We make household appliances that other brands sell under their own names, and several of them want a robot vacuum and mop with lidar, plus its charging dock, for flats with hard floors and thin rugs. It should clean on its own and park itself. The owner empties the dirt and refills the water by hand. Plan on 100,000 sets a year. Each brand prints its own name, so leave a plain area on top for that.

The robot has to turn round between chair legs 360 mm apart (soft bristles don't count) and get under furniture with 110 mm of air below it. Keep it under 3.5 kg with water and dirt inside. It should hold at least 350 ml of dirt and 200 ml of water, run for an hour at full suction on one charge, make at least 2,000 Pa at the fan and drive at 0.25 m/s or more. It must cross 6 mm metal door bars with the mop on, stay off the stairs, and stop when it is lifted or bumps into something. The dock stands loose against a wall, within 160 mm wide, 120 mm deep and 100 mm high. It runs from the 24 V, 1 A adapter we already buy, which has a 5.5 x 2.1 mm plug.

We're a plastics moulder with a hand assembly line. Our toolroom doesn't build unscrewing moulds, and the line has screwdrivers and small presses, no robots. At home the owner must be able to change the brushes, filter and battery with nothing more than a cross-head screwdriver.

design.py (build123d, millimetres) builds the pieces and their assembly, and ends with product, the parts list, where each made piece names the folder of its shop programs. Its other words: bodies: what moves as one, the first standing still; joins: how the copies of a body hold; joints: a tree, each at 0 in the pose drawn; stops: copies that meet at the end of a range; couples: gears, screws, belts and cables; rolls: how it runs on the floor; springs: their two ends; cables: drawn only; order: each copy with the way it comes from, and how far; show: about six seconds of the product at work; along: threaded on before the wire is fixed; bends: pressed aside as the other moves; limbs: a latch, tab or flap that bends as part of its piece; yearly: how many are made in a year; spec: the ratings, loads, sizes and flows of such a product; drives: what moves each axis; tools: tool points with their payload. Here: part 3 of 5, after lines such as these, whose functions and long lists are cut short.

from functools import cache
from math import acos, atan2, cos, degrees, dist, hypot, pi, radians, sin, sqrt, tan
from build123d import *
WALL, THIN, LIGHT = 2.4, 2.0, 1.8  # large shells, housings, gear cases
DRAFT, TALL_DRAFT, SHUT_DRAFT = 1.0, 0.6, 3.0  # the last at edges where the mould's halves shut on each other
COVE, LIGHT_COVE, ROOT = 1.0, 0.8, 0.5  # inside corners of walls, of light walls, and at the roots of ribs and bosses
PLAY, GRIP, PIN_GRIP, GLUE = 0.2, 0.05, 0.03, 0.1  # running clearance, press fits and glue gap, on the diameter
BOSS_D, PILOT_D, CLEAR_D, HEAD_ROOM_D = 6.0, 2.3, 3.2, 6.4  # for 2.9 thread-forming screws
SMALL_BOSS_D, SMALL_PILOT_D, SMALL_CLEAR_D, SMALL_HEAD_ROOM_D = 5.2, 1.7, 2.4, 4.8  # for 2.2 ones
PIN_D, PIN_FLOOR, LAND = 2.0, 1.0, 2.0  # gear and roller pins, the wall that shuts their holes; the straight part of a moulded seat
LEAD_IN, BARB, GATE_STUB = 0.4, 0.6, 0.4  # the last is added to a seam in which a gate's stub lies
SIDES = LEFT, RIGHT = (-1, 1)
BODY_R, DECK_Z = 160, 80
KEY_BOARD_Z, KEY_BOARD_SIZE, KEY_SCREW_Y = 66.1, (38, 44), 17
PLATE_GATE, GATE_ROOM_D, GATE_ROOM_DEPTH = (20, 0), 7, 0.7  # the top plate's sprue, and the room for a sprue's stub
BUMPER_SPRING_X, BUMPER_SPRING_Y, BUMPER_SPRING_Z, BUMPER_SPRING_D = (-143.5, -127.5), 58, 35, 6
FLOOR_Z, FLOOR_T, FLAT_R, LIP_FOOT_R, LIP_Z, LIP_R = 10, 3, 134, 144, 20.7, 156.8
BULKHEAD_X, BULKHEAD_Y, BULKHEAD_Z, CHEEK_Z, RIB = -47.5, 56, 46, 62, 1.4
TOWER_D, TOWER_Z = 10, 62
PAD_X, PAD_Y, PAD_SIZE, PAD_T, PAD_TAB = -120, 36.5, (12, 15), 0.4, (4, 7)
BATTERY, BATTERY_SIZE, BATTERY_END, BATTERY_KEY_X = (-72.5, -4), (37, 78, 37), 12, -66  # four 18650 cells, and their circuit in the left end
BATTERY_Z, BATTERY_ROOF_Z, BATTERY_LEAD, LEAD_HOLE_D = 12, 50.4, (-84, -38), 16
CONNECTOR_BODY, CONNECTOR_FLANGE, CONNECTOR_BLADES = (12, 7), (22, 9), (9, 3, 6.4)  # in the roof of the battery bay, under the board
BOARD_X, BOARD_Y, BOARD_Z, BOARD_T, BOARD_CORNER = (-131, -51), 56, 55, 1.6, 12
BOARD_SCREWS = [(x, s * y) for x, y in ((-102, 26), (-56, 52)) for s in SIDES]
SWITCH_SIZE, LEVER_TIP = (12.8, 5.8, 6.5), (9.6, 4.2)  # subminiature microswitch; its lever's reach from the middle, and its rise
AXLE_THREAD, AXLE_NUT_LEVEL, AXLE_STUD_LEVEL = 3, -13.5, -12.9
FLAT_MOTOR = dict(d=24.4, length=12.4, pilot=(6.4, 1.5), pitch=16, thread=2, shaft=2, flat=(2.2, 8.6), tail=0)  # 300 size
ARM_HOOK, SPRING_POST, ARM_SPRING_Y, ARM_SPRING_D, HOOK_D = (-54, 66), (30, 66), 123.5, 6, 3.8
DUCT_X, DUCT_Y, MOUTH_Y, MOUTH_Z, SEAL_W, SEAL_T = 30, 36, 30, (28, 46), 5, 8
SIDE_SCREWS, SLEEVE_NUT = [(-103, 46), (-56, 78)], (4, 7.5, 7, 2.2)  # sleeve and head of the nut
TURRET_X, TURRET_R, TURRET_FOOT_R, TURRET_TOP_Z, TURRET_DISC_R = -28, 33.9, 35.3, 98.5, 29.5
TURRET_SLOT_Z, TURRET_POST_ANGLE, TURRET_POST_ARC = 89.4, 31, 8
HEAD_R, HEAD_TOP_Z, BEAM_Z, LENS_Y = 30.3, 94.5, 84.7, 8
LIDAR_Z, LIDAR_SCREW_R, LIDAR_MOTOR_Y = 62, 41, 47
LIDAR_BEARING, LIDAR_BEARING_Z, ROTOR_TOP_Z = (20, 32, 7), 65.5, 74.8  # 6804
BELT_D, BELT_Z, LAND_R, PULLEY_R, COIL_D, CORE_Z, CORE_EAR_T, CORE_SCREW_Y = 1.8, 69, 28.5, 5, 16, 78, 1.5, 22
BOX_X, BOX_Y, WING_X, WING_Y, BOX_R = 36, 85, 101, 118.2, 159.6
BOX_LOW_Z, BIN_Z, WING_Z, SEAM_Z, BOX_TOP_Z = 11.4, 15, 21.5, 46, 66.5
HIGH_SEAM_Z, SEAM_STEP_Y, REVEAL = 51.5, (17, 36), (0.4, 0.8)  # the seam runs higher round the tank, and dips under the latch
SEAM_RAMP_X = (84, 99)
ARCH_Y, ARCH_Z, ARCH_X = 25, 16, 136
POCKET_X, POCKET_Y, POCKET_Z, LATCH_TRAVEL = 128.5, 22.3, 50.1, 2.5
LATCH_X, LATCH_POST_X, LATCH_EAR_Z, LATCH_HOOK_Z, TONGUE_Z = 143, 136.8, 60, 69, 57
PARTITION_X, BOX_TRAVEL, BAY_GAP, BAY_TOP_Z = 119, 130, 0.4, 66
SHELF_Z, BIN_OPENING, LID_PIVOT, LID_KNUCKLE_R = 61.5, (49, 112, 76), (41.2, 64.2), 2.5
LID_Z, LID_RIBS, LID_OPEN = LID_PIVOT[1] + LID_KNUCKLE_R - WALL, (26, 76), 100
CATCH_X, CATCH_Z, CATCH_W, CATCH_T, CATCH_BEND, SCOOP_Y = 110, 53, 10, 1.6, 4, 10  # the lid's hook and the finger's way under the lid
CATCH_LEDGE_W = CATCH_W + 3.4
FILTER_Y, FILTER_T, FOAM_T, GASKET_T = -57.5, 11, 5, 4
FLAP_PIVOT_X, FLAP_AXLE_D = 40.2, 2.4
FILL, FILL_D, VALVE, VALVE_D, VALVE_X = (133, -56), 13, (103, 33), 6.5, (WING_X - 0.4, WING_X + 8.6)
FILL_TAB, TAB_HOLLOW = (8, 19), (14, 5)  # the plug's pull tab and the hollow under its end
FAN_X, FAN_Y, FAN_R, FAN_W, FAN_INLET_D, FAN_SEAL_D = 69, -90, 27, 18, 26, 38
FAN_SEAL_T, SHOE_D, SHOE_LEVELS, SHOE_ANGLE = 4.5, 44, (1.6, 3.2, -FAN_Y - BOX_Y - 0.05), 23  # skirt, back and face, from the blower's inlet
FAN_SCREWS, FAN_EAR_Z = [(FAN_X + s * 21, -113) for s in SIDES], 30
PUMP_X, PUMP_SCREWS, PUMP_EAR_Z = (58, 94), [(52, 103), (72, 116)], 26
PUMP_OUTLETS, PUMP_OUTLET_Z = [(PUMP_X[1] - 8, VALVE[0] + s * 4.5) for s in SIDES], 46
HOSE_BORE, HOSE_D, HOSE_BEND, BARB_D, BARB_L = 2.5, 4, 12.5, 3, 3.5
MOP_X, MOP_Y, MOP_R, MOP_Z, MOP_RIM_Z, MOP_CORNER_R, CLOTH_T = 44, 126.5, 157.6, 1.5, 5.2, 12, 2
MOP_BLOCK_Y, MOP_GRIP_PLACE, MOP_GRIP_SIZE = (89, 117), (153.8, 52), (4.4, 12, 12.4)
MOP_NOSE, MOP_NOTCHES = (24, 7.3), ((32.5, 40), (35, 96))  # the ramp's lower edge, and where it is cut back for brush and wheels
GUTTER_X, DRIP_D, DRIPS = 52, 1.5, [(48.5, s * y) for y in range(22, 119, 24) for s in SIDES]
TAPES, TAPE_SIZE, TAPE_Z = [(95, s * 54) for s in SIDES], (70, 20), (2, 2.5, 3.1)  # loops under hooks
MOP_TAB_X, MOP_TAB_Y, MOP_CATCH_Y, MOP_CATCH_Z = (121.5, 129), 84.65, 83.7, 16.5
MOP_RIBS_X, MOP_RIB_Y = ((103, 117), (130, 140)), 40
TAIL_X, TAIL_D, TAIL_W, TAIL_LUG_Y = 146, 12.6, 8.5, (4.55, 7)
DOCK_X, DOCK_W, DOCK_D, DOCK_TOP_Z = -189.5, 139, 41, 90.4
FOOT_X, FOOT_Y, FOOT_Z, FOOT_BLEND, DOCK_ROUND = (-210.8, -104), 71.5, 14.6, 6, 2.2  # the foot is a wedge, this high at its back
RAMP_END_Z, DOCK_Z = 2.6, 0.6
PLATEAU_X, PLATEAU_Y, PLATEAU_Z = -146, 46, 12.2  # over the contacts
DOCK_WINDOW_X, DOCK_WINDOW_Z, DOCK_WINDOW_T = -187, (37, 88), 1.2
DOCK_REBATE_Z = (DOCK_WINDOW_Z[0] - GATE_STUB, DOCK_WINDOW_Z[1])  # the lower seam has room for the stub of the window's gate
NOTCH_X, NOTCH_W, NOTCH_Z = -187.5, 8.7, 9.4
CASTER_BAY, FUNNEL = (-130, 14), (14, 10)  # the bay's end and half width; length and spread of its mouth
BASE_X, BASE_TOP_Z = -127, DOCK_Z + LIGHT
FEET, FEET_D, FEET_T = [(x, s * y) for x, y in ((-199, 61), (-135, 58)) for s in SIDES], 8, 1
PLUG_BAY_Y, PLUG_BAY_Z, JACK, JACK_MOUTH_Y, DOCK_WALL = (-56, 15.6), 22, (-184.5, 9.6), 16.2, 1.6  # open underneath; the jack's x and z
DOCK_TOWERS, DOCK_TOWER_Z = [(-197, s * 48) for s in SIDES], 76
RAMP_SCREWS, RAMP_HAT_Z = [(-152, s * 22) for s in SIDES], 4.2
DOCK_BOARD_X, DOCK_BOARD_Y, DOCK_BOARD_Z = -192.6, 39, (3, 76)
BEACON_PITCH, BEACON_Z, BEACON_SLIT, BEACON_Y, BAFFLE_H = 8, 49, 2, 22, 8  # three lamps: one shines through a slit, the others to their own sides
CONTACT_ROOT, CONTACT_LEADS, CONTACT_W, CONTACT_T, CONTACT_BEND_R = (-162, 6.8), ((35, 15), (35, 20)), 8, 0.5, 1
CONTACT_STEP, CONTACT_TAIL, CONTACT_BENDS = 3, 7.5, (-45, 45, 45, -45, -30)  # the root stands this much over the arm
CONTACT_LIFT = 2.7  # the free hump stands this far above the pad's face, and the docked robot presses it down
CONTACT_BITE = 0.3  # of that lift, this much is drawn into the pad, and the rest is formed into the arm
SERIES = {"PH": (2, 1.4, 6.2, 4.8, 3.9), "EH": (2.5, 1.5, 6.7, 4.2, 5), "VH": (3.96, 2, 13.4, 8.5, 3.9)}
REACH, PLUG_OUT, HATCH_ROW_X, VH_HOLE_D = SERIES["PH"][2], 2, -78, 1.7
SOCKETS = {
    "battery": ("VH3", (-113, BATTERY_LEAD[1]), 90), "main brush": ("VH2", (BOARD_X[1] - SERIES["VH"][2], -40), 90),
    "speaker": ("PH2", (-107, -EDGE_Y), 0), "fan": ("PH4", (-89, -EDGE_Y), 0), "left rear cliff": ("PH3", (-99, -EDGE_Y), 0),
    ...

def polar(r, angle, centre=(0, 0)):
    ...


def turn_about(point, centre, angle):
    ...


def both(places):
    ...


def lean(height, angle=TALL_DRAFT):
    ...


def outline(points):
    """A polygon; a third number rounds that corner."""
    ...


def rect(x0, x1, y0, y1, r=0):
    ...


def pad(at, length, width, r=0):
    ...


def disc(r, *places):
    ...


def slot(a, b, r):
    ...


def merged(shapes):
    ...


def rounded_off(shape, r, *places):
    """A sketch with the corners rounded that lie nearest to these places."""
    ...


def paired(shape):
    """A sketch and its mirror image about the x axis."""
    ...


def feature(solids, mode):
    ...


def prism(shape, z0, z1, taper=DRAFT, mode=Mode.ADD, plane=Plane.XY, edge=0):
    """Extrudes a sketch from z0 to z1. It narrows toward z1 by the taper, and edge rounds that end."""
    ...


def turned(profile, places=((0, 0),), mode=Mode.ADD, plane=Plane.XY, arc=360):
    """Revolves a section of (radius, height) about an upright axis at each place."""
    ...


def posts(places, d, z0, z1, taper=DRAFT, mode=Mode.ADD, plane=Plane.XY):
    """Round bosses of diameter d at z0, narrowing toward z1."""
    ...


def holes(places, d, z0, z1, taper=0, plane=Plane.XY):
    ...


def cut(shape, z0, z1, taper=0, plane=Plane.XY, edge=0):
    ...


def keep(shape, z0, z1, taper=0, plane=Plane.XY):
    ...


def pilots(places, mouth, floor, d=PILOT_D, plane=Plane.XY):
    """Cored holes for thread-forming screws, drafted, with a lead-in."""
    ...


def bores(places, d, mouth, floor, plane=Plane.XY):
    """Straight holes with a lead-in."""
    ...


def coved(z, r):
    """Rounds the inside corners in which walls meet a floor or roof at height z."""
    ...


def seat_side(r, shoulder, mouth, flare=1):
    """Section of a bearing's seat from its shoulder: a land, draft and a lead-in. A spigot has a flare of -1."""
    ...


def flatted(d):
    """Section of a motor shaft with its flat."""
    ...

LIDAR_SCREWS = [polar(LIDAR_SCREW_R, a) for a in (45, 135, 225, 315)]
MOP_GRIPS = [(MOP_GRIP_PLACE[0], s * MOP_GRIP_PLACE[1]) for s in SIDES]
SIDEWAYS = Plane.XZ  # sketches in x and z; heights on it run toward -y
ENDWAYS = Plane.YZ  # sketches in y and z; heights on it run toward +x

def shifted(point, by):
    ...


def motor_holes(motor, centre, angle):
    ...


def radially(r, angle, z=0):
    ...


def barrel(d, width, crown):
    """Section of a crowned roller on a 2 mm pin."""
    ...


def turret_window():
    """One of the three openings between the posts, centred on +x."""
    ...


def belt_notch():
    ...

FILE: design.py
def make_turret_cap():
    """Drawn with a window on +x."""
    foot, inner, roof = LIDAR_Z + THIN, HEAD_R + 1.4, HEAD_TOP_Z + 0.9
    lugs = [turn_about(p, (0, 0), -TURRET_POST_ANGLE - 60) for p in LIDAR_SCREWS]
    with BuildPart() as cap:
        turned([(TURRET_FOOT_R + 0.2, foot), (TURRET_FOOT_R, DECK_Z), (TURRET_R + 0.1, DECK_Z), (TURRET_R, TURRET_SLOT_Z + 2),
                (TURRET_R - 1.4, TURRET_TOP_Z, 2), (TURRET_DISC_R + 0.5, TURRET_TOP_Z), (TURRET_DISC_R, TURRET_TOP_Z - 0.6),
                (TURRET_DISC_R, roof + 1.3), (0, roof + 1.3), (0, roof), (inner - 0.5, roof, LIGHT_COVE), (inner, TURRET_SLOT_Z + 2),
                (inner + 0.2, DECK_Z - THIN), (TURRET_FOOT_R - THIN, DECK_Z - THIN), (TURRET_FOOT_R - 1.8, foot)])
        prism(merged(slot(p, (p[0] * 0.9, p[1] * 0.9), 4) for p in lugs) - disc(TURRET_FOOT_R - 1), foot, foot + THIN, 0)
        holes(lugs, CLEAR_D, foot, foot + THIN)
        holes([(0, 0)], GATE_ROOM_D, roof + 1.3, roof, SHUT_DRAFT)  # for the stub of the disc's sprue
        add([turret_window().rotate(Axis.Z, a) for a in (0, 120, 240)] + [belt_notch()], mode=Mode.SUBTRACT)
    return cap.part


def make_turret_disc():
    low, r = HEAD_TOP_Z + 2.2, TURRET_DISC_R - 0.1
    with BuildPart() as top:
        turned([(0, low), (r, low), (r, TURRET_TOP_Z - 0.3, 0.8), (0, TURRET_TOP_Z - 0.3)])
    return top.part


def make_lidar_base():
    motor, top = (0, LIDAR_MOTOR_Y), LIDAR_Z + THIN
    bore, _, width = LIDAR_BEARING
    with BuildPart() as base:
        prism(disc(TURRET_FOOT_R + 0.2) + merged(slot((0, 0), p, 4.4) for p in LIDAR_SCREWS) + slot((0, 0), motor, 13), LIDAR_Z, top, 0)
        seat = (bore + GRIP) / 2
        turned([(0, LIDAR_Z), (seat + 3, LIDAR_Z), (seat + 3, top), (seat + 1.3, top, COVE), (seat + 1.2, LIDAR_BEARING_Z),
                *seat_side(seat, LIDAR_BEARING_Z, LIDAR_BEARING_Z + width, -1), (0, LIDAR_BEARING_Z + width)])
        holes([(0, 0)], COIL_D + 0.1, LIDAR_BEARING_Z + width, LIDAR_BEARING_Z + 2, TALL_DRAFT)
        holes([(0, 0)], COIL_D - 2, LIDAR_BEARING_Z + 2, LIDAR_Z, -DRAFT)
        holes(LIDAR_SCREWS, CLEAR_D, LIDAR_Z, top)
        holes([(0, -CORE_SCREW_Y)], SMALL_HEAD_ROOM_D, LIDAR_Z, top)  # the head's screws come out through this
        holes([motor], FLAT_MOTOR["pilot"][0] + 0.1, LIDAR_Z, top)
        holes(motor_holes(FLAT_MOTOR, motor, 0), FLAT_MOTOR["thread"] + 0.3, LIDAR_Z, top)
    return base.part


def make_lidar_rotor():
    _, outside, width = LIDAR_BEARING
    low, deck, seat = LIDAR_BEARING_Z, LIDAR_BEARING_Z + width, (outside - GRIP) / 2
    screws = [(0, s * CORE_SCREW_Y) for s in SIDES]
    relief = [(seat - 1.1, deck), (seat - 1, deck + 0.6, 0.45), (seat, deck + 0.6, 0.45)]  # a round groove at the bearing's shoulder
    with BuildPart() as rotor:
        turned([(COIL_D / 2 + 0.03, ROTOR_TOP_Z), (COIL_D / 2 + 0.03, deck + 0.5), (seat - 2.9, deck + 0.5), (seat - 2.4, deck),
                *relief, *seat_side(seat, deck, low)[1:], (seat + 2, low), (seat + 2.15, deck + 0.3, COVE),
                (LAND_R - 2, deck + 0.3, COVE), (LAND_R - 1.85, low + 0.8), (HEAD_R, low + 0.8), (HEAD_R, BELT_Z - 1.4), (LAND_R + 0.03, BELT_Z - 1),
                (LAND_R - 0.05, ROTOR_TOP_Z - 0.3), (LAND_R - 0.3, ROTOR_TOP_Z)])
        posts(screws, SMALL_BOSS_D, ROTOR_TOP_Z, CORE_Z)
        coved(ROTOR_TOP_Z, ROOT)
        holes(screws, SMALL_CLEAR_D, deck, CORE_Z, -TALL_DRAFT)
    return rotor.part

def lens_openings():
    return merged(slot((s * LENS_Y - 1.5, BEAM_Z), (s * LENS_Y + 1.5, BEAM_Z), 3.8) for s in SIDES)


def make_lidar_hood():
    low, seat, screws = ROTOR_TOP_Z - 3, LAND_R + PLAY / 2, [(0, s * CORE_SCREW_Y) for s in SIDES]
    with BuildPart() as hood:
        turned([(seat, low), (HEAD_R, low), (HEAD_R - 0.3, HEAD_TOP_Z, 1.5), (0, HEAD_TOP_Z), (0, HEAD_TOP_Z - 1.6), (seat - 0.7, HEAD_TOP_Z - 1.6),
                (seat - 0.5, ROTOR_TOP_Z), (seat, ROTOR_TOP_Z)])
        cut(lens_openings(), 15, HEAD_R + 1, plane=ENDWAYS)
        posts(screws, SMALL_BOSS_D, CORE_Z + CORE_EAR_T, HEAD_TOP_Z - 1, -TALL_DRAFT)
        coved(HEAD_TOP_Z - 1.6, LIGHT_COVE)
        pilots(screws, CORE_Z + CORE_EAR_T, HEAD_TOP_Z - 3, SMALL_PILOT_D)
    return hood.part


def make_lidar_pulley():
    with BuildPart() as pulley:
        turned([(0, -2.4), (PULLEY_R + 1.3, -2.4), (PULLEY_R + 1.3, -1.4), (PULLEY_R, -1), (PULLEY_R, 1), (PULLEY_R + 1.3, 1.4),
                (PULLEY_R + 1.3, 2.4), (0, 2.4)])
        turned(rect(2.3, PULLEY_R - 1.2, 0, 2.4), mode=Mode.SUBTRACT)
        cut(flatted(FLAT_MOTOR["shaft"] - GRIP), -2.4, 2.4)
    return pulley.part


# ---------------------------------------------------------------- box: dust bin in front, water tank behind

def box_plan(inset=0.0):
    body = rect(BOX_X + inset, BODY_R + 5, inset - BOX_Y, BOX_Y - inset, 4 - inset) + rect(WING_X + inset, BODY_R + 5, inset - WING_Y, WING_Y - inset)
    return rounded_off(body, COVE, *both([(WING_X, BOX_Y)])) & disc(BOX_R - inset)


def bin_plan(grow=0.0, corner=2.0):
    return rect(BOX_X + THIN - grow, PARTITION_X + grow, THIN - BOX_Y - grow, BOX_Y - THIN + grow, corner + grow)


def tank_walls(grow=0.0):
    inset = THIN - grow
    return rect(WING_X + inset, BODY_R + 5, inset - WING_Y, WING_Y - inset) - rect(BOX_X, PARTITION_X + inset, grow - BOX_Y, BOX_Y - grow)


def tank_plan(grow=0.0):
    return tank_walls(grow) & disc(BOX_R - THIN + grow)


def tank_room(mouth, floor):
    """The tank's inside in the tub or the top, with rounded corners along its floor."""
    r = BOX_R - THIN
    prism(tank_walls(), mouth, floor, TALL_DRAFT, edge=COVE)
    turned([(0, mouth), (r, mouth), (r - lean(abs(floor - mouth)), floor, 1.5 * COVE), (0, floor)], mode=Mode.INTERSECT)


def box_underside(lift=0.0):
    """What is taken from under the wings, the bin and the arch over the tail roller."""
    arch = outline([(-ARCH_Y - lift / 2, BOX_LOW_Z + lift), (-ARCH_Y, 0), (ARCH_Y, 0), (ARCH_Y + lift / 2, BOX_LOW_Z + lift),
                    (ARCH_Y - 10 + lift / 2, ARCH_Z + lift, 12 + lift), (10 - ARCH_Y - lift / 2, ARCH_Z + lift, 12 + lift)])
    side_y = BOX_Y - lean(SEAM_Z - WING_Z) - 0.1 - lift
    with BuildPart() as under:
        prism(arch, ARCH_X - lift, BODY_R + 5, 0, plane=ENDWAYS)
        keep(rect(ARCH_X - lift, BODY_R + 5, -BOX_Y, BOX_Y), BOX_LOW_Z - 1, WING_Z, DRAFT)
        prism(paired(rect(WING_X - 5, BODY_R + 5, side_y - lean(WING_Z + lift), BODY_R)), 0, WING_Z + lift, TALL_DRAFT, edge=COVE)
        prism(rect(0, PARTITION_X + lift + lean(BIN_Z + lift, DRAFT), -BODY_R, BODY_R), 0, BIN_Z + lift, edge=COVE)
    return under.part


def filter_guides():
    ends = ((BOX_X + 1, BIN_OPENING[0] + 3), (BIN_OPENING[1] - 3, PARTITION_X + 1))
    return merged(rect(x0, x1, y - 0.7, y + 0.7) for x0, x1 in ends for y in (FILTER_Y - 1.1, FILTER_Y + FILTER_T + FOAM_T + 1.1))


def flap_bearings():
    return paired(rect(BOX_X + 1, FLAP_PIVOT_X + 3.4, MOUTH_Y + 3, MOUTH_Y + 4.8))


def box_ports(out=2):
    """Inlet, outlet and the flap's seats, all parted at the seam. The first two reach this far out of the box."""
    with BuildPart() as ports:
        prism(rect(BOX_X - out, BOX_X + 2 * THIN, -MOUTH_Y, MOUTH_Y), SEAM_Z, MOUTH_Z[0], SHUT_DRAFT)
        posts([(FAN_X, SEAM_Z)], FAN_INLET_D, BOX_Y - THIN - 1, BOX_Y + out, 0, plane=SIDEWAYS)
        posts([(FLAP_PIVOT_X, SEAM_Z)], FLAP_AXLE_D + PLAY, -MOUTH_Y - 6, MOUTH_Y + 6, 0, plane=SIDEWAYS)
    return ports.part


def mop_catch(side, reach=BOX_Y + 1):
    """The hollow for a tab of the mop plate; its floor slopes as the tab's barb does."""
    y, z = MOP_CATCH_Y, MOP_CATCH_Z
    section = [(y, z + 0.9), (y + 1.1, z - 0.2), (reach, z - 0.2), (reach, z + 3), (y, z + 3)]
    return prism(outline([(side * a, b) for a, b in section]), MOP_TAB_X[0] - 0.1, MOP_TAB_X[1] + 0.1, 0, Mode.PRIVATE, ENDWAYS)


def under_seam(lift=0.0):
    """All that lies under the seam between tub and top, or under a surface lifted from it."""
    (near, far), (start, end), low, high, wide = SEAM_STEP_Y, SEAM_RAMP_X, SEAM_Z + lift, HIGH_SEAM_Z + lift, 2 * BODY_R
    side = [(near + 3, low, 15), (far - 3, high, 15), (wide, high, 0), (wide, -wide, 0)]
    with BuildPart() as under:
        prism(outline(side + [(-y, z, r) for y, z, r in side[::-1]]), -wide, wide, 0, plane=ENDWAYS)
        cut(outline([(-wide, low), (start, low), (end, high), (end, DECK_Z), (-wide, DECK_Z)]), -wide, wide, plane=SIDEWAYS)
    return under.part


def seam_reveal():
    with BuildPart() as reveal:
        prism(disc(1.5 * BODY_R) - disc(BOX_R - REVEAL[0]), SEAM_Z - 1, DECK_Z, 0)
        add(under_seam(REVEAL[1]), mode=Mode.INTERSECT)
    return reveal.part


def make_box_tub():
    with BuildPart() as tub:
        prism(box_plan(), HIGH_SEAM_Z, BOX_LOW_Z, TALL_DRAFT)
        add(box_underside(), mode=Mode.SUBTRACT)
        cut(bin_plan(), HIGH_SEAM_Z, BIN_Z + THIN, TALL_DRAFT, edge=COVE)
        prism(filter_guides() + flap_bearings(), HIGH_SEAM_Z, BIN_Z + 1, -TALL_DRAFT)
        fillet(tub.edges(Select.NEW).filter_by(lambda e: e.center().Z < SEAM_Z), ROOT)
        cut(rect(*BIN_OPENING[:2], FILTER_Y, FILTER_Y + FILTER_T + FOAM_T), BIN_Z + THIN, BIN_Z + THIN + ROOT)  # the filter stands flat
        add(under_seam(), mode=Mode.INTERSECT)
        with BuildPart():  # step of the ultrasonic weld, drawn without its energy director
            prism(tank_plan(0.95), SEAM_Z - 1, HIGH_SEAM_Z + 2, 0)
            add(under_seam(1), mode=Mode.INTERSECT)
        with BuildPart(mode=Mode.SUBTRACT):
            tank_room(HIGH_SEAM_Z + 1, BOX_LOW_Z + THIN)
            add(box_underside(THIN), mode=Mode.SUBTRACT)
        coved(WING_Z + THIN, COVE)
        add(box_ports(), mode=Mode.SUBTRACT)
        holes([VALVE], VALVE_D, WING_X - 1, WING_X + 3, plane=ENDWAYS)
        add([mop_catch(side) for side in SIDES], mode=Mode.SUBTRACT)
        # the tail roller's lugs: the robot stands on it with or without the mop
        prism(paired(rect(TAIL_X - 3.6, TAIL_X + 3.6, *TAIL_LUG_Y, 0.8)), ARCH_Z + 0.5, TAIL_D / 2 - 3, TALL_DRAFT)
        holes([(TAIL_X, TAIL_D / 2)], PIN_D - GRIP, -10, 10, plane=SIDEWAYS)
    return tub.part


def pocket_plan(grow=0.0):
    return rect(POCKET_X - grow, BODY_R + 20, -POCKET_Y - grow, POCKET_Y + grow)


def latch_tongues(grow=0.0):
    return paired(rect(LATCH_X + 1 - grow, LATCH_X + 3.4 + grow, POCKET_Y - 1, POCKET_Y + 1.1 + grow))


def finger_hollows(grow=0.0):
    """Under the lid's edge and under the plug's tab."""
    size = TAB_HOLLOW[0] + 2 * grow
    scoop = rect(PARTITION_X - 1, POCKET_X + 1, -SCOOP_Y - grow, SCOOP_Y + grow)
    return scoop + pad(shifted(FILL, (0, FILL_TAB[1])), size, size, 3 + grow)


def fill_plug_plan(grow=0.0):
    return disc(FILL_D / 2 + 2.8 + grow) + rect(-FILL_TAB[0] / 2 - grow, FILL_TAB[0] / 2 + grow, 0, FILL_TAB[1], 2)


def make_box_top():
    roof = BOX_TOP_Z - THIN
    x0, x1, half = BIN_OPENING
    with BuildPart() as top:
        prism(box_plan(), SEAM_Z, BOX_TOP_Z, TALL_DRAFT)
        with BuildPart(mode=Mode.SUBTRACT):
            tank_room(SEAM_Z, roof)
            with BuildPart(mode=Mode.SUBTRACT):  # the roof, and what hangs from it into the tank
                prism(rect(BOX_X, 2 * BODY_R, -BODY_R, BODY_R), roof, BOX_TOP_Z, 0)
                prism(pocket_plan(THIN), BOX_TOP_Z, POCKET_Z - THIN, DRAFT, edge=4 + THIN)
                prism(latch_tongues(0.3 + THIN), BOX_TOP_Z, TONGUE_Z - LATCH_TRAVEL - THIN, DRAFT)
                posts([FILL], FILL_D + 10, BOX_TOP_Z, roof - 1.6, 0)
                prism(finger_hollows(THIN), BOX_TOP_Z, roof - TAB_HOLLOW[1], DRAFT)
                coved(roof, LIGHT_COVE)
        cut(bin_plan(), SEAM_Z, SHELF_Z - LIGHT, TALL_DRAFT, edge=COVE)
        cut(bin_plan(-0.2, 1.2), BOX_TOP_Z, SHELF_Z, DRAFT, edge=LIGHT_COVE)
        cut(rect(x0, x1, -half, half, 2), SEAM_Z, BOX_TOP_Z)
        prism(filter_guides() + flap_bearings(), SEAM_Z, SHELF_Z - 0.5, -TALL_DRAFT)
        with BuildPart():  # the ledge for the lid's hook, whose slope leads it in
            edge = CATCH_X + PLAY
            prism(outline([(edge, CATCH_Z), (PARTITION_X + 1, CATCH_Z), (PARTITION_X + 1, SHELF_Z), (x1, SHELF_Z)]), -BOX_Y, BOX_Y, 0, plane=SIDEWAYS)
            keep(pad((x1, 0), 20, CATCH_LEDGE_W), SHELF_Z, CATCH_Z, SHUT_DRAFT)
            cut(rect(x1 + 0.8, PARTITION_X + 2, -CATCH_W / 2, CATCH_W / 2), CATCH_Z, SHELF_Z, DRAFT)
        add([under_seam(), seam_reveal()], mode=Mode.SUBTRACT)
        with BuildPart(mode=Mode.SUBTRACT):
            prism(tank_plan(1), SEAM_Z - 1, HIGH_SEAM_Z + 2, 0)
            add(under_seam(1), mode=Mode.INTERSECT)
        add(box_ports(), mode=Mode.SUBTRACT)
        cut(pocket_plan(), BOX_TOP_Z, POCKET_Z, DRAFT, edge=4)
        # the latch's grooves and post, the filling hole, the fingers' hollows and the lid's pin holes
        cut(latch_tongues(0.3), BOX_TOP_Z, TONGUE_Z - LATCH_TRAVEL - PLAY, TALL_DRAFT)
        posts([(LATCH_POST_X, 0)], BOSS_D, LATCH_EAR_Z + LIGHT, POCKET_Z - 0.5, -TALL_DRAFT)
        pilots([(LATCH_POST_X, 0)], LATCH_EAR_Z + LIGHT, POCKET_Z + 0.5)
        cut(Pos(*FILL) * fill_plug_plan(0.4), BOX_TOP_Z, BOX_TOP_Z - 1.6)
        holes([FILL], FILL_D, HIGH_SEAM_Z + 5, BOX_TOP_Z)
        cut(finger_hollows(), BOX_TOP_Z, BOX_TOP_Z - TAB_HOLLOW[1], DRAFT)
        for side in SIDES:
            holes([LID_PIVOT], PIN_D + PLAY / 2, side * (BOX_Y - 3), side * (BOX_Y + 1), plane=SIDEWAYS)
    return top.part


def make_box_lid():
    x, half = LID_PIVOT[0], BOX_Y - THIN - 0.5
    with BuildPart() as lid:
        prism(rect(x, PARTITION_X - 0.7, -half, half, 1.5), LID_Z, LID_Z + WALL, 0)
        # a hook whose barb holds against the gasket, and lets go when a finger lifts the lid
        front, tip = CATCH_X - CATCH_T, CATCH_X + BARB + 0.1
        barb = [(CATCH_X, CATCH_Z + 0.2), (tip, CATCH_Z - 0.8), (tip, CATCH_Z - 1.1), (CATCH_X - 0.4, CATCH_Z - 3.2)]
        with BuildPart():
            prism(outline([(front - 0.2, LID_Z), (CATCH_X, LID_Z), *barb, (front + 0.1, CATCH_Z - 3.2)]), -BOX_Y, BOX_Y, 0, plane=SIDEWAYS)
            keep(pad((CATCH_X, 0), 10, CATCH_W), LID_Z, SEAM_Z, TALL_DRAFT)
        for side in SIDES:
            posts([LID_PIVOT], 2 * LID_KNUCKLE_R - 0.1, side * (half - 8), side * half, 0, plane=SIDEWAYS)
            holes([LID_PIVOT], PIN_D - PIN_GRIP, side * (half - 7), side * half, plane=SIDEWAYS)
    return lid.part


def make_lid_gasket():
    x0, x1, half = BIN_OPENING
    with BuildPart() as gasket:
        prism(rect(x0 - 4.4, x1 + 4.4, -half - 4.4, half + 4.4, 4) - rect(x0 - 0.4, x1 + 0.4, -half - 0.4, half + 0.4, 1), 0, GASKET_T, 0)
    return gasket.part


def make_filter_foam():
    """Cut oversize: it shuts the gaps round the filter, and holds it when the box is tipped."""
    with BuildPart() as foam:
        prism(rect(BIN_OPENING[0] - 0.4, BIN_OPENING[1] + 0.4, BIN_Z + THIN, LID_Z + 0.8, 1), 0, FOAM_T, 0)
    return foam.part


def make_inlet_flap():
    """Hangs from its axle at the origin; drawn flat, with its lower edge toward -x."""
    length = SEAM_Z - MOUTH_Z[0] + 2
    with BuildPart() as flap:
        posts([(0, 0)], FLAP_AXLE_D, -MOUTH_Y - 5, MOUTH_Y + 5, 0, plane=SIDEWAYS)
        prism(rect(-length, 0, -MOUTH_Y - 2.4, MOUTH_Y + 2.4, 1), -0.6, 0.6, 0)
        prism(rect(-length, 2 - length, -MOUTH_Y, MOUTH_Y), 0.6, FLAP_PIVOT_X - BOX_X - THIN - lean(length), 0)
    return flap.part


def make_fill_plug():
    r = FILL_D / 2 + 0.2
    with BuildPart() as plug:
        prism(fill_plug_plan(), -1.6, 0, 0)
        turned([(r, -1.6), (r, -5), (r - 0.8, -6), (r - 2, -6), (r - 1.8, -1.6)])
        holes([(0, 0)], 0.8, 0, -1.6)  # lets air in as the pump draws
    return plug.part


def make_box_latch():
    """A finger scoop that is pushed down; its back wall rises as the hook, behind two 30 degree ramps."""
    half, low, top = POCKET_Y - 0.5, POCKET_Z + LATCH_TRAVEL, BOX_TOP_Z - 0.2
    plan = rect(LATCH_X, BODY_R + 15, -half, half)
    with BuildPart() as latch:
        prism(plan, LATCH_EAR_Z, low, DRAFT, edge=4)
        prism(plan, LATCH_EAR_Z, top)
        cut(rect(LATCH_X + 2.6, BODY_R + 25, 1.7 - half, half - 1.7), top, low + THIN, DRAFT, edge=2.4)
        posts([(0, 0)], 2 * (BOX_R - 0.2), low - 1, DECK_Z, TALL_DRAFT, Mode.INTERSECT)
        prism(outline([(LATCH_X + 0.15, top), (LATCH_X + 2.6, top), (LATCH_X + 2.6, LATCH_HOOK_Z), (LATCH_X + 2, LATCH_HOOK_Z)]), -10, 10, 0, plane=SIDEWAYS)
        ramp = outline([(LATCH_X - 3.25, LATCH_EAR_Z), (LATCH_X + 2, LATCH_EAR_Z), (LATCH_X + 2, LATCH_HOOK_Z),
                        (LATCH_X + 1.6, LATCH_HOOK_Z), (LATCH_X - 3.1, top)])
        with BuildPart():
            prism(ramp, -12, 12, 0, plane=SIDEWAYS)
            keep(paired(pad((LATCH_X, 9.4), 12, 2)), LATCH_EAR_Z, LATCH_HOOK_Z, DRAFT)
        for end in (TONGUE_Z, top):
            prism(latch_tongues(), LATCH_EAR_Z, end)
        prism(rect(POCKET_X + 1.5, LATCH_X + 1, -7, 7, 2), LATCH_EAR_Z, LATCH_EAR_Z + LIGHT, 0)
        holes([(LATCH_POST_X, 0)], BOSS_D + 0.5, LATCH_EAR_Z, LATCH_EAR_Z + LIGHT)
    return latch.part


def make_fan_seal():
    """Drawn free; it presses the shoe on the box."""
    with BuildPart() as seal:
        turned(rect(FAN_INLET_D / 2, FAN_SEAL_D / 2, 0, FAN_SEAL_T))
    return seal.part


def make_fan_shoe():
    """The box slides on this, and pushes it back by its cone, so that it never rubs on the foam."""
    (skirt, back, face), bore, r = SHOE_LEVELS, FAN_INLET_D / 2, SHOE_D / 2
    cone = 4.5
    with BuildPart() as shoe:
        turned([(bore, back), (r - 2.4, back), (r - 1.4, skirt), (r, skirt), (r, face - lean(cone, SHOE_ANGLE)), (r - cone, face), (bore + 1, face),
                (bore, face - 0.5)])
    return shoe.part


# ---------------------------------------------------------------- mop

def mop_plan(inset=0.0, front=None):
    (brush_x, brush_y), (wheel_x, wheel_y), nose_x, half = *MOP_NOTCHES, MOP_NOSE[0], MOP_Y - inset
    nose = [(brush_x, brush_y - 1, 0.5), (nose_x, brush_y + 3, 2), (nose_x, wheel_y - 4, 2), (wheel_x, wheel_y, 2), (wheel_x, half, 6)]
    side = ([(front, half, 4)] if front else nose) + [(BODY_R, half, 0)]
    plan = outline(side + [(x, -y, r) for x, y, r in side[::-1]]) & disc(MOP_R - inset)
    return rounded_off(plan, MOP_CORNER_R - inset, *both([(sqrt(MOP_R ** 2 - MOP_Y ** 2), MOP_Y)]))


def mop_ramp(lift=0.0):
    """The air under the plate and its front ramp, or under a surface lifted into its wall. Behind the cuts for brush and wheels the ramp is steeper."""
    (brush_x, brush_y), (wheel_x, wheel_y), (nose_x, nose_z), wide = *MOP_NOTCHES, MOP_NOSE, 2 * BODY_R
    section = lambda x: outline([(0, -BODY_R), (wide, -BODY_R), (wide, MOP_Z + lift), (MOP_X, MOP_Z + lift), (x, nose_z + lift), (0, nose_z + lift)])
    half = brush_y + 3 + lift
    steep = ((brush_x, rect(0, wide, -half, half)), (wheel_x, paired(rect(0, wide, wheel_y - 4 - lift, wide))))
    with BuildPart() as under:
        prism(section(nose_x), -wide, wide, 0, plane=SIDEWAYS)
        for x, plan in steep:
            with BuildPart():
                prism(section(x), -wide, wide, 0, plane=SIDEWAYS)
                keep(plan, 0, FLOOR_Z, DRAFT)
    return under.part


def tail_window(grow=0.0):
    return pad((TAIL_X, 0), TAIL_D + 1 + 2 * grow, 2 * (TAIL_LUG_Y[1] + 0.4 + grow), 1 + grow)


def mop_tab_cores(top, reach=0.3 + lean(THIN, SHUT_DRAFT), mode=Mode.PRIVATE):
    """The room under the tabs' barbs, up from the plate's underside; it tapers with the tabs."""
    flare = lean(MOP_CATCH_Z - MOP_Z, SHUT_DRAFT)
    return prism(paired(rect(MOP_TAB_X[0] - flare, MOP_TAB_X[1] + flare, MOP_TAB_Y - 2.9, MOP_TAB_Y + reach)), MOP_Z, top, SHUT_DRAFT, mode)


def make_mop_plate():
    floor, wide = MOP_Z + THIN, 2 * BODY_R
    corner = (sqrt(MOP_R ** 2 - MOP_BLOCK_Y[0] ** 2), MOP_BLOCK_Y[0])
    block_plan = lambda inset: rect(WING_X + 0.5 + inset, BODY_R, MOP_BLOCK_Y[0] + inset, MOP_BLOCK_Y[1] - inset) & disc(MOP_R - 0.1 - inset)
    grips, tapes = [radially(*g) for g in MOP_GRIPS], lambda grow: merged(pad(p, TAPE_SIZE[0] + 2 * grow, TAPE_SIZE[1] + 2 * grow, grow) for p in TAPES)
    y, z = MOP_TAB_Y, MOP_CATCH_Z
    hook = outline([(y + 0.3, floor), (y + 2.1, floor), (y + 1.9, z + 2.7), (y + 0.3, z + 2.7), (y - 0.8, z + 1.1), (y - 0.8, z + 0.75), (y + 0.15, z - 0.2)])
    with BuildPart() as plate:
        # a tray with a ramp in front, which rides over sills and leads the nozzles' water down into a gutter with holes over the cloth
        add(mop_ramp(THIN))
        prism(rect(0, wide, -wide, wide), 0, MOP_RIM_Z, 0)
        keep(mop_plan(), MOP_Z, FLOOR_Z, DRAFT)
        add(mop_ramp(), mode=Mode.SUBTRACT)
        with BuildPart(mode=Mode.SUBTRACT):
            room = mop_plan(1.6, MOP_NOTCHES[1][0]) - pad((GUTTER_X, 0), RIB, wide) - merged(g * pad((1, 0), 7, MOP_GRIP_SIZE[1] + 1) for g in grips)
            prism(room - tapes(RIB + PLAY), MOP_RIM_Z, floor, DRAFT)
            add(mop_ramp(THIN), mode=Mode.SUBTRACT)
        holes(DRIPS, DRIP_D, MOP_Z, floor)
        cut(tapes(PLAY), MOP_Z, TAPE_Z[2])
        ribs = [(paired(rect(x0, x1, MOP_RIB_Y - RIB / 2, MOP_RIB_Y + RIB / 2)), z) for (x0, x1), z in zip(MOP_RIBS_X, (BIN_Z, BOX_LOW_Z))]
        with BuildPart():  # blocks under the box's wings, and ribs that bear on it before and behind the tabs
            prism(rect(WING_X - 3, BODY_R, -MOP_Y, MOP_Y), floor - 0.3, floor, 0)
            prism(paired(rounded_off(block_plan(0), 3, corner)), floor, WING_Z, TALL_DRAFT)
            for plan, z in ribs:
                prism(plan, z, floor, -TALL_DRAFT)
            coved(floor, LIGHT_COVE)
            keep(mop_plan(0.05), MOP_Z, DECK_Z, DRAFT)
        hollow = block_plan(1.7)
        cut(paired(rounded_off(hollow, COVE, *((v.X, v.Y) for v in hollow.vertices()))), WING_Z, floor, TALL_DRAFT, edge=LIGHT_COVE)
        posts([tuple((g * Pos(0, s * MOP_GRIP_SIZE[1] / 4)).position)[:2] for g in grips for s in SIDES], PIN_D, MOP_RIM_Z, MOP_RIM_Z + 3, 0)
        # tabs that snap into the box and let go over a 45 degree ramp, with windows under their barbs
        with BuildPart():
            prism(merged([hook, Rot(0, 180, 0) * hook]), WING_X, BODY_R, 0, plane=ENDWAYS)
            mop_tab_cores(WING_Z, 4, Mode.INTERSECT)
        mop_tab_cores(floor, mode=Mode.SUBTRACT)
        cut(tail_window(), MOP_Z, floor)
    return plate.part


def make_mop_grip():
    depth, length, height = MOP_GRIP_SIZE
    pegs = [(0, s * length / 4) for s in SIDES]
    with BuildPart() as grip:
        prism(pad((0, 0), depth, length, 1) + disc(1, *[(depth / 2 - 0.3, k * length / 4.5) for k in (-1.5, -0.5, 0.5, 1.5)]), 0, height, TALL_DRAFT)
        bores(pegs, PIN_D - GRIP, 0, 3.3)
        holes(pegs, PIN_D - 0.2, 3.3, height - THIN, DRAFT)
    return grip.part


def make_mop_cloth():
    """Thicker than the gap under the plate, so that it presses on the floor."""
    with BuildPart() as cloth:
        prism(mop_plan(1, MOP_X) - rect(TAIL_X - 10, BODY_R, -10, 10, 5), 0, CLOTH_T, 0)
    return cloth.part


def make_tail_roller():
    with BuildPart() as roller:
        turned(barrel(TAIL_D, TAIL_W, 1))
        for side in SIDES:
            prism(disc(TAIL_D / 2 - 2.2) - disc(2.4), side * TAIL_W / 2, side * 1.3, 0, Mode.SUBTRACT)
    return roller.part


# ---------------------------------------------------------------- dock

def tower_plan(inset=0.0):
    reach = (DOCK_W - DOCK_D) / 2
    return slot((DOCK_X, -reach), (DOCK_X, reach), DOCK_D / 2 - inset)


def foot_plan(inset=0.0):
    """The caster's bay opens as a funnel, which brings the contacts in line."""
    (rear, front), half, bay_x, bay_y, (length, spread) = FOOT_X, FOOT_Y - inset, CASTER_BAY[0] - inset, CASTER_BAY[1] + inset, FUNNEL
    side = [(rear + inset, half, 17 - inset), (front - inset, half, 10 - inset), (front - inset, bay_y + spread - inset / 2, 5 - inset),
            (front - length - inset / 3, bay_y, 8 + inset), (bay_x, bay_y, 6 + inset)]
    return outline(side + [(x, -y, r) for x, y, r in side[::-1]])


def wedge(corners, inset):
    """Section of all that lies under a line, which ends at the foot's front."""
    (x0, z0), (x1, z1) = corners[-1], (FOOT_X[1], RAMP_END_Z)
    line = [*corners, (x1 + 2, z1 + 2 * (z1 - z0) / (x1 - x0))]
    return outline([(x, z - inset) for x, z in line] + [(line[-1][0], -FOOT_Z), (line[0][0], -FOOT_Z)])


def plateau_section(inset):
    return wedge([(DOCK_X, PLATEAU_Z), (PLATEAU_X, PLATEAU_Z)], inset)


def dock_form(inset):
    """Tower, blend, wedge and plateau, as far in from the outside as inset."""
    back = FOOT_X[0] - 15
    back_z = RAMP_END_Z + (FOOT_Z - RAMP_END_Z) * (FOOT_X[1] - back) / (FOOT_X[1] - FOOT_X[0])
    with BuildPart() as form:
        prism(wedge([(back, back_z)], inset), -FOOT_Y - 15, FOOT_Y + 15, 0, plane=SIDEWAYS)
        prism(tower_plan(inset), DOCK_TOP_Z - inset, 0, -TALL_DRAFT)
        fillet([w for face in form.faces() for w in face.inner_wires()][0].edges(), FOOT_BLEND + inset)
        fillet(form.faces().sort_by(Axis.Z)[-1].edges(), COVE if inset else DOCK_ROUND)
        with BuildPart():
            prism(plateau_section(inset + 0.05), -FOOT_Y, FOOT_Y, 0, plane=SIDEWAYS)
            keep(rect(DOCK_X, FOOT_X[1] + 5, inset - PLATEAU_Y, PLATEAU_Y - inset), 0, FOOT_Z, 5 * DRAFT)
        keep(foot_plan(inset), DOCK_Z, DOCK_TOP_Z + 1, TALL_DRAFT)
    return form.part


def dock_window_zone(span, shrink=0.0):
    low, high = span
    with BuildPart() as zone:
        prism(outline([(DOCK_WINDOW_X + shrink, low + shrink + 0.3, 4), (DOCK_X + 30, low + shrink), (DOCK_X + 30, high - shrink),
                       (DOCK_WINDOW_X + shrink, high - shrink - 0.3, 4)]), -DOCK_W, DOCK_W, 0, plane=SIDEWAYS)
    return zone.part


def dock_window_shell(span, shrink):
    with BuildPart() as shell:
        prism(tower_plan(0 if shrink else -1), DOCK_TOP_Z, FOOT_Z, -TALL_DRAFT)
        cut(tower_plan(DOCK_WINDOW_T), DOCK_TOP_Z, FOOT_Z, -TALL_DRAFT)
        add(dock_window_zone(span, shrink), mode=Mode.INTERSECT)
    return shell.part


def beacon_openings():
    low, high = BEACON_Z - BAFFLE_H + 2, BEACON_Z + BAFFLE_H - 2
    return merged(rect(y0, y1, low, high, 0.5) for y0, y1 in ((-BEACON_Y, -BEACON_PITCH), (-BEACON_SLIT / 2, BEACON_SLIT / 2), (BEACON_PITCH, BEACON_Y)))


def archway(centre, r, y0, y1, mode=Mode.ADD):
    """A notch through a wall of the dock, open below. Its flanks and ends lean, where the mould's halves shut on each other."""
    (x, z), (y0, y1) = centre, sorted((y0, y1))
    shoulder = polar(r, SHUT_DRAFT)
    foot = shoulder[0] + lean(z + shoulder[1], SHUT_DRAFT)
    with BuildPart(mode=Mode.PRIVATE) as way:
        flanks = outline([(x - foot, 0), (x + foot, 0), (x + shoulder[0], z + shoulder[1]), (x - shoulder[0], z + shoulder[1])])
        prism(flanks + (disc(r, centre) & rect(x - r, x + r, z + shoulder[1], z + r)), -y0, -y1, 0, plane=SIDEWAYS)
        keep(rect(x - 2 * r, x + 2 * r, y0, y1), 0, z + r + 1, SHUT_DRAFT)
    return feature(way.solids(), mode)


def cable_notch(mode=Mode.ADD):
    return archway((NOTCH_X, NOTCH_Z - NOTCH_W / 2), NOTCH_W / 2, -FOOT_Y - 1, PLUG_BAY_Y[0] + 3, mode)


def dock_board_slot():
    return pad((DOCK_BOARD_X + BOARD_T / 2, 0), BOARD_T + PLAY, 2 * DOCK_BOARD_Y + PLAY)


def make_dock_housing():
    with BuildPart() as housing:
        add(dock_form(0))
        add(dock_form(WALL), mode=Mode.SUBTRACT)
        add(dock_window_shell(DOCK_REBATE_Z, 0), mode=Mode.SUBTRACT)
        cut(beacon_openings(), DOCK_X + 10, DOCK_X + 30, plane=ENDWAYS)
        cable_notch(Mode.SUBTRACT)
        # contact slots, bosses and the ribs that hold the board down
        cut(paired(rect(PAD_X - 12, PAD_X + 10, PAD_Y - CONTACT_W / 2 - 0.6, PAD_Y + CONTACT_W / 2 + 0.6, 0.6)), 0, FOOT_Z)
        posts(DOCK_TOWERS, BOSS_D, DOCK_TOWER_Z, DOCK_TOP_Z - 1, -DRAFT)
        pilots(DOCK_TOWERS, DOCK_TOWER_Z, DOCK_TOP_Z - 2)
        posts(RAMP_SCREWS, SMALL_BOSS_D, RAMP_HAT_Z, PLATEAU_Z - 1.5, -DRAFT)
        pilots(RAMP_SCREWS, RAMP_HAT_Z, PLATEAU_Z - THIN, SMALL_PILOT_D)
        with BuildPart():
            prism(paired(pad((DOCK_BOARD_X + BOARD_T / 2, 25), 8, RIB) + pad((DOCK_BOARD_X + BOARD_T / 2, DOCK_BOARD_Y + 1.3), 8, RIB + 0.4)),
                  DOCK_TOP_Z - 1, DOCK_BOARD_Z[1] - 4)
            cut(dock_board_slot(), DOCK_BOARD_Z[1] + 0.1, DOCK_BOARD_Z[1] - 5, -DRAFT)
    return housing.part


def make_dock_window():
    return dock_window_shell(DOCK_WINDOW_Z, 0.15)


def plug_bay_plan(inset=0.0):
    plan = tower_plan(WALL - 0.3 + inset) & rect(FOOT_X[0], FOOT_X[1], PLUG_BAY_Y[0] + inset, PLUG_BAY_Y[1] - inset)
    return rounded_off(plan, 3 - inset, *[(DOCK_X + s * DOCK_D / 2, y) for s in SIDES for y in PLUG_BAY_Y])


def plug_ways():
    """Notches in the bay's end walls, for the adapter's plug and its cable."""
    with BuildPart() as ways:
        archway(JACK, 6, PLUG_BAY_Y[1] - 3.5, PLUG_BAY_Y[1] + 1.2)
        cable_notch()
    return ways.part

def make_dock_base():
    roots, roof = [(CONTACT_ROOT[0], s * PAD_Y) for s in SIDES], PLUG_BAY_Z + DOCK_WALL
    board_x, face_x = DOCK_BOARD_X + BOARD_T / 2, DOCK_X + DOCK_D / 2 - WALL
    with BuildPart() as base:
        prism(rect(FOOT_X[0] - 5, BASE_X, -FOOT_Y, FOOT_Y), DOCK_Z, BASE_TOP_Z, 0)
        # the bay in which fingers reach the adapter's plug; the left tower and the baffles between the beacons stand on its roof
        prism(plug_bay_plan(), DOCK_Z, roof, TALL_DRAFT)
        posts(DOCK_TOWERS, TOWER_D - 0.4, DOCK_TOWER_Z, BASE_TOP_Z, -TALL_DRAFT)
        prism(paired(rect(DOCK_BOARD_X + BOARD_T + 0.6, face_x - 0.3, (BEACON_PITCH - RIB) / 2, (BEACON_PITCH + RIB) / 2)), BEACON_Z + BAFFLE_H, PLUG_BAY_Z,
              -TALL_DRAFT)
        coved(BASE_TOP_Z, LIGHT_COVE)
        keep(foot_plan(WALL + PLAY), DOCK_Z, DOCK_TOP_Z)
        holes(FEET, FEET_D + 2 * PLAY, DOCK_Z, FEET_T)
        cut(plug_bay_plan(DOCK_WALL), DOCK_Z, PLUG_BAY_Z, TALL_DRAFT, edge=LIGHT_COVE)
        add(plug_ways(), mode=Mode.SUBTRACT)
        holes(DOCK_TOWERS, HEAD_ROOM_D - 0.4, DOCK_TOWER_Z - THIN, 0, -TALL_DRAFT)
        holes(DOCK_TOWERS, CLEAR_D, DOCK_TOWER_Z - THIN, DOCK_TOWER_Z)
        posts(RAMP_SCREWS, SMALL_HEAD_ROOM_D + 3.2, BASE_TOP_Z, RAMP_HAT_Z, 0)
        holes(RAMP_SCREWS, SMALL_HEAD_ROOM_D, DOCK_Z, RAMP_HAT_Z - 1.5)
        holes(RAMP_SCREWS, SMALL_CLEAR_D, DOCK_Z, RAMP_HAT_Z)
        posts(roots, SMALL_BOSS_D + 0.8, BASE_TOP_Z, CONTACT_ROOT[1])
        prism(merged(pad((CONTACT_ROOT[0] - 2, y + s * (CONTACT_W / 2 + 0.9)), 4, 1.5) for _, y in roots for s in SIDES), BASE_TOP_Z, CONTACT_ROOT[1] + 1)
        pilots(roots, CONTACT_ROOT[1], DOCK_Z, SMALL_PILOT_D)
        # the board's guides: a fork on the roof, and a channel that takes the push of the plug
        with BuildPart():
            prism(pad((board_x, -25), 8, RIB), roof, roof + 6)
            cut(dock_board_slot(), roof + 0.4, roof + 7, -DRAFT)
        with BuildPart():
            prism(pad((board_x, DOCK_BOARD_Y), 5, 3.6), BASE_TOP_Z, JACK[1] + 2)
            cut(dock_board_slot(), DOCK_BOARD_Z[0], PLUG_BAY_Z, -DRAFT)
    return base.part


def make_dock_foot():
    with BuildPart() as foot:
        posts([(0, 0)], FEET_D, 0, FEET_T, 0)
    return foot.part


def contact_path():
    """Corners of the dock contact's upper face under the docked robot: root, step, arm, hump and tail."""
    (x, z), top = CONTACT_ROOT, FLOOR_Z - PAD_T + CONTACT_BITE
    root, arm = z + CONTACT_T, z + CONTACT_T - CONTACT_STEP
    return [(x - 4, root), (x + 5, root), (x + 5 + CONTACT_STEP, arm), (PAD_X - 3 - (top - arm), arm), (PAD_X - 3, top), (PAD_X + 3, top),
            polar(CONTACT_TAIL, sum(CONTACT_BENDS), (PAD_X + 3, top))]


def contact_preload():
    """Degrees by which the arm is bent further up than it sits, at the foot of the step."""
    foot_x = contact_path()[2][0]
    return degrees(atan2(CONTACT_LIFT - CONTACT_BITE, PAD_X - foot_x))


def make_dock_contact():
    upper, lower, heading = [], [], 0
    for corner, bend in zip(contact_path(), (0, *CONTACT_BENDS, 0)):
        upper.append((*corner, CONTACT_BEND_R + CONTACT_T * (bend < 0) if bend else 0))
        lower.append((*polar(CONTACT_T / cos(radians(bend / 2)), heading + bend / 2 - 90, corner), CONTACT_BEND_R + CONTACT_T * (bend > 0) if bend else 0))
        heading += bend
    with BuildPart() as contact:
        prism(outline(upper + lower[::-1]), -CONTACT_W / 2, CONTACT_W / 2, 0, plane=SIDEWAYS)
        holes([(CONTACT_ROOT[0], 0)], SMALL_CLEAR_D, 0, FOOT_Z)
    return contact.part


# ---------------------------------------------------------------- boards and springs

def main_board_corners():
    (front, rear), c = BOARD_X, BOARD_CORNER
    side = [(rear, BOARD_Y), (front + c, BOARD_Y), (front, BOARD_Y - c)]
    return side + [(x, -y) for x, y in side[::-1]]


def make_main_board():
    with BuildPart() as board:
        prism(outline(main_board_corners()), 0, BOARD_T, 0)
        holes(BOARD_SCREWS, CLEAR_D, 0, BOARD_T)
        holes([BATTERY_LEAD], LEAD_HOLE_D, 0, BOARD_T)
        for kind, at, turn in (SOCKETS["battery"], SOCKETS["main brush"]):
            holes([polar(SERIES["VH"][0] * (k - (int(kind[2]) - 1) / 2), turn, at) for k in range(int(kind[2]))], VH_HOLE_D, 0, BOARD_T)
    return board.part


def make_key_board():
    with BuildPart() as board:
        prism(pad((0, 0), *KEY_BOARD_SIZE), 0, BOARD_T, 0)
        holes([(0, s * KEY_SCREW_Y) for s in SIDES], CLEAR_D, 0, BOARD_T)
    return board.part


def dock_board_corners():
    """Cut away over the plug's bay."""
    (low, high), half, bay_y, bay_z = DOCK_BOARD_Z, DOCK_BOARD_Y, PLUG_BAY_Y[1] + PLAY, PLUG_BAY_Z + DOCK_WALL + 0.5
    return [(bay_y, low), (half, low), (half, high), (-half, high), (-half, bay_z), (bay_y, bay_z)]


def make_dock_board():
    with BuildPart() as board:
        prism(outline(dock_board_corners()), 0, BOARD_T, 0)
    return board.part


ARM_SPRING_L = dist(ARM_HOOK, SPRING_POST) - HOOK_D
SPRINGS = {  # outside, wire, fitted length
    "arm": (ARM_SPRING_D, 0.8, ARM_SPRING_L),
    "bumper": (BUMPER_SPRING_D, 0.45, BUMPER_SPRING_X[1] - BUMPER_SPRING_X[0]),
    "latch": (8, 0.5, LATCH_EAR_Z - POCKET_Z),
}


def coil(outside, wire, length):
    with BuildPart() as spring:
        turned(rect(outside / 2 - wire, outside / 2, 0, length))
    return spring.part


def make_arm_spring():
    return coil(*SPRINGS["arm"])


def make_bumper_spring():
    return coil(*SPRINGS["bumper"])


def make_latch_spring():
    return coil(*SPRINGS["latch"])


# ---------------------------------------------------------------- bought parts but for the side brush's tuft

def plain(profile):
    with BuildPart() as part:
        turned(profile)
    return part.part


def ring(bore, outside, z0, z1):
    return plain(rect(bore / 2, outside / 2, z0, z1))


def screw(d, length, head_d, head_h, point):
    with BuildPart() as part:
        turned([(0, -length), (d / 2 - point * 0.5, -length), (d / 2, point - length), (d / 2, 0), (head_d / 2, 0), (head_d / 2, head_h * 0.55),
                (head_d / 3, head_h), (0, head_h)])
        cut(pad((0, 0), d, d / 5) + pad((0, 0), d / 5, d), head_h / 2, head_h)
    return part.part


def tapping_screw(d, length):
    return screw(d, length, 1.9 * d, 0.83 * d, 0.8 * d)


def pan_screw(d, length):
    return screw(d, length, min(2 * d, 5.6), 0.8 * d, 0.12 * d)


def countersunk_screw(d, length):
    with BuildPart() as part:
        turned([(0, -length), (d / 10, -length), (d / 2, 0.8 * d - length), (d / 2, -d / 2), (d, 0), (0, 0)])
        cut(pad((0, 0), d, d / 5) + pad((0, 0), d / 5, d), -d / 3, 0)
    return part.part


def lock_nut():
    """ISO 10511 M3."""
    with BuildPart() as nut:
        prism(outline([polar(5.5 / sqrt(3), a) for a in range(0, 360, 60)]), 0, 2.4, 0)
        turned([(0, 2.4), (2.6, 2.4), (2.2, 4), (0, 4)])
        holes([(0, 0)], AXLE_THREAD, 0, 4)
    return nut.part


def sleeve_nut():
    """Its head lies under z = 0, and has a cross recess."""
    d, length, head_d, head_h = SLEEVE_NUT
    with BuildPart() as nut:
        turned([(0, -head_h), (head_d / 2, -head_h, 1.2), (head_d / 2, 0), (d / 2, 0), (d / 2, length), (0, length)])
        holes([(0, 0)], AXLE_THREAD, 1, length)
        cut(pad((0, 0), 3.4, 0.7) + pad((0, 0), 0.7, 3.4), -head_h, -0.4)
    return nut.part


def dowel(d, length):
    return plain([(0, 0), (d / 2 - 0.2, 0), (d / 2, 0.2), (d / 2, length - 0.2), (d / 2 - 0.2, length), (0, length)])


def bearing(bore, outside, width):
    """Inner and outer ring."""
    split = bore + 0.32 * (outside - bore)
    return ring(bore, split, 0, width), ring(split + 0.2, outside, 0, width)


def e_clip():
    with BuildPart() as clip:
        prism(disc(3.5) - disc(1.6) - rect(0, 4, -1.35, 1.35), 0, 0.6, 0)
    return clip.part


def motor_can(d, length, pilot, pitch, thread, shaft, **_):
    bore, boss_r, boss_h = shaft / 2 + 0.05, pilot[0] / 2, pilot[1]
    with BuildPart() as can:
        turned([(bore, boss_h), (boss_r, boss_h), (boss_r, 0), (d / 2, 0, 0.8), (d / 2, -length), (bore, -length), (bore, 2 - length),
                (d / 2 - 3, 2 - length), (d / 2 - 3, -3), (bore, -3)])
        holes([(s * pitch / 2, 0) for s in SIDES], thread, 0, -2.8)
    return can.part


def motor_rotor(d, length, shaft, flat, tail, **_):
    with BuildPart() as rotor:
        posts([(0, 0)], shaft, -length - tail, flat[0], 0)
        prism(flatted(shaft), *flat, 0)
        posts([(0, 0)], d - 7, 2.2 - length, -3.2, 0)
    return rotor.part


def encoder_board():
    with BuildPart() as board:
        prism(disc(11.5) - disc(2), 0, -1.2, 0)
        prism(pad((7.6, 0), 2, 4) + pad((-8.4, 0), 3.6, 9), -1.2, -4.2, 0)
    return board.part


def blower_case():
    """Inlet on the underside, motor on top, outlet beside the motor."""
    outlet, ear_y = (-15, 7, 15.5, FAN_R), FAN_EAR_Z - SEAM_Z
    with BuildPart() as case:
        posts([(0, 0)], 2 * FAN_R, 0, FAN_W, 0)
        posts([(0, 0)], 28, FAN_W, FAN_W + 10, 0)
        prism(rect(*outlet, 2), 0, 44, 0)
        prism(merged(rect(s * 15.5, s * 26, ear_y, ear_y + THIN) for s in SIDES), FAN_W, FAN_W + 10, 0)
        holes([(0, 0)], 2 * FAN_R - 3, 1.5, FAN_W - 1.5)
        cut(rect(outlet[0] + 1.2, outlet[1] - 1.2, outlet[2] + 1.2, outlet[3] - 1.2, 1), 1.5, 44)
        holes([(0, 0)], FAN_INLET_D - 2, 0, 2)
        holes([(0, 0)], 3.1, FAN_W - 2, FAN_W + 8)
        holes([(x - FAN_X, FAN_Y - y) for x, y in FAN_SCREWS], CLEAR_D, -ear_y, -ear_y - THIN, plane=SIDEWAYS)
    return case.part


def blower_impeller():
    with BuildPart() as impeller:
        turned([(0, 7), (4, 8), (7, FAN_W - 3.2), (22, FAN_W - 3.2), (22, FAN_W - 2), (1.5, FAN_W - 2), (1.5, FAN_W + 7.8), (0, FAN_W + 7.8)])
        prism(merged(slot(polar(10, a), polar(21.3, a + 45), 0.5) for a in range(0, 360, 40)), FAN_W - 3.2, 3, 0)
    return impeller.part


def water_pump():
    (front, rear), (y, z) = PUMP_X, VALVE
    with BuildPart() as pump:
        posts([VALVE], 15.5, front, front + 20, 0, plane=ENDWAYS)
        prism(pad(VALVE, 17, 17, 3), front + 20, rear, 0, plane=ENDWAYS)
        posts([VALVE], 3.4, rear, WING_X + 4, 0, plane=ENDWAYS)
        posts(PUMP_OUTLETS, BARB_D, z, PUMP_OUTLET_Z, 0)
        prism(merged(slot(p, (front + 14, y), 4) for p in PUMP_SCREWS), PUMP_EAR_Z, PUMP_EAR_Z + THIN, 0)
        holes(PUMP_SCREWS, CLEAR_D, PUMP_EAR_Z, PUMP_EAR_Z + THIN)
        holes([VALVE], 2, rear - 9, WING_X + 4, plane=ENDWAYS)
        holes([(rear - 8, z)], 2, -y - 5.5, -y + 5.5, plane=SIDEWAYS)
        holes(PUMP_OUTLETS, 1.8, z, PUMP_OUTLET_Z)
    return pump.part


def tank_valve():
    """Buttons into the tank's wall; it is drawn free, tight in the hole and on the pump's spigot."""
    r, length = VALVE_D / 2 + 0.25, VALVE_X[1] - VALVE_X[0]
    return plain([(1.9, 0), (r + 1, 0), (r + 1, 0.5), (r, 0.5), (r, 2.6), (r + 0.3, 2.6), (r - 0.5, length - BARB_L), (BARB_D / 2, length - BARB_L),
                  (BARB_D / 2, length), (0.9, length), (0.9, 5), (1.5, 4.5), (1.5, 0.6)])


def battery_pack():
    (x, y), (width, length, height) = BATTERY, BATTERY_SIZE
    end = length / 2 - BATTERY_END
    with BuildPart() as pack:
        prism(pad((x, height / 2), width, height, 9), -y - length / 2, end - y, 0, plane=SIDEWAYS)
        prism(pad((x, height / 2), width, height, 2), end - y, length / 2 - y, 0, plane=SIDEWAYS)
        cut(pad(BATTERY_LEAD, *CONNECTOR_BLADES[:2]), height - CONNECTOR_BLADES[2], height)
        cut(pad((BATTERY_KEY_X, y - length / 2), 2.8, 4), 0, height)
    return pack.part


def battery_connector():
    """The pack slides onto its blades, so that it is changed from below. The board holds its flange down."""
    with BuildPart() as connector:
        prism(pad((0, 0), *CONNECTOR_FLANGE), THIN, BOARD_Z - BATTERY_ROOF_Z, 0)
        prism(pad((0, 0), *CONNECTOR_BODY), THIN, -1, 0, edge=0.5)
        prism(pad((0, 0), *CONNECTOR_BLADES[:2]), -1, -CONNECTOR_BLADES[2], 0, edge=1)
    return connector.part


def block(length, width, height):
    with BuildPart() as part:
        prism(pad((0, 0), length, width), 0, height, 0)
    return part.part


def switch_lever():
    (length, _, height), (reach, rise) = SWITCH_SIZE, LEVER_TIP
    with BuildPart() as lever:
        prism(outline([(0.6 - length / 2, height), (2 - length / 2, height), (reach, height + rise), (reach, height + rise + 0.2),
                       (1.96 - length / 2, height + 0.2), (0.6 - length / 2, height + 0.2)]), -1.2, 1.2, 0, plane=SIDEWAYS)
    return lever.part


def tact_switch():
    with BuildPart() as body:
        prism(pad((0, 0), 6, 6), 0, 3.5, 0)
        holes([(0, 0)], 3.6, 3.5, 1.5)
    return body.part
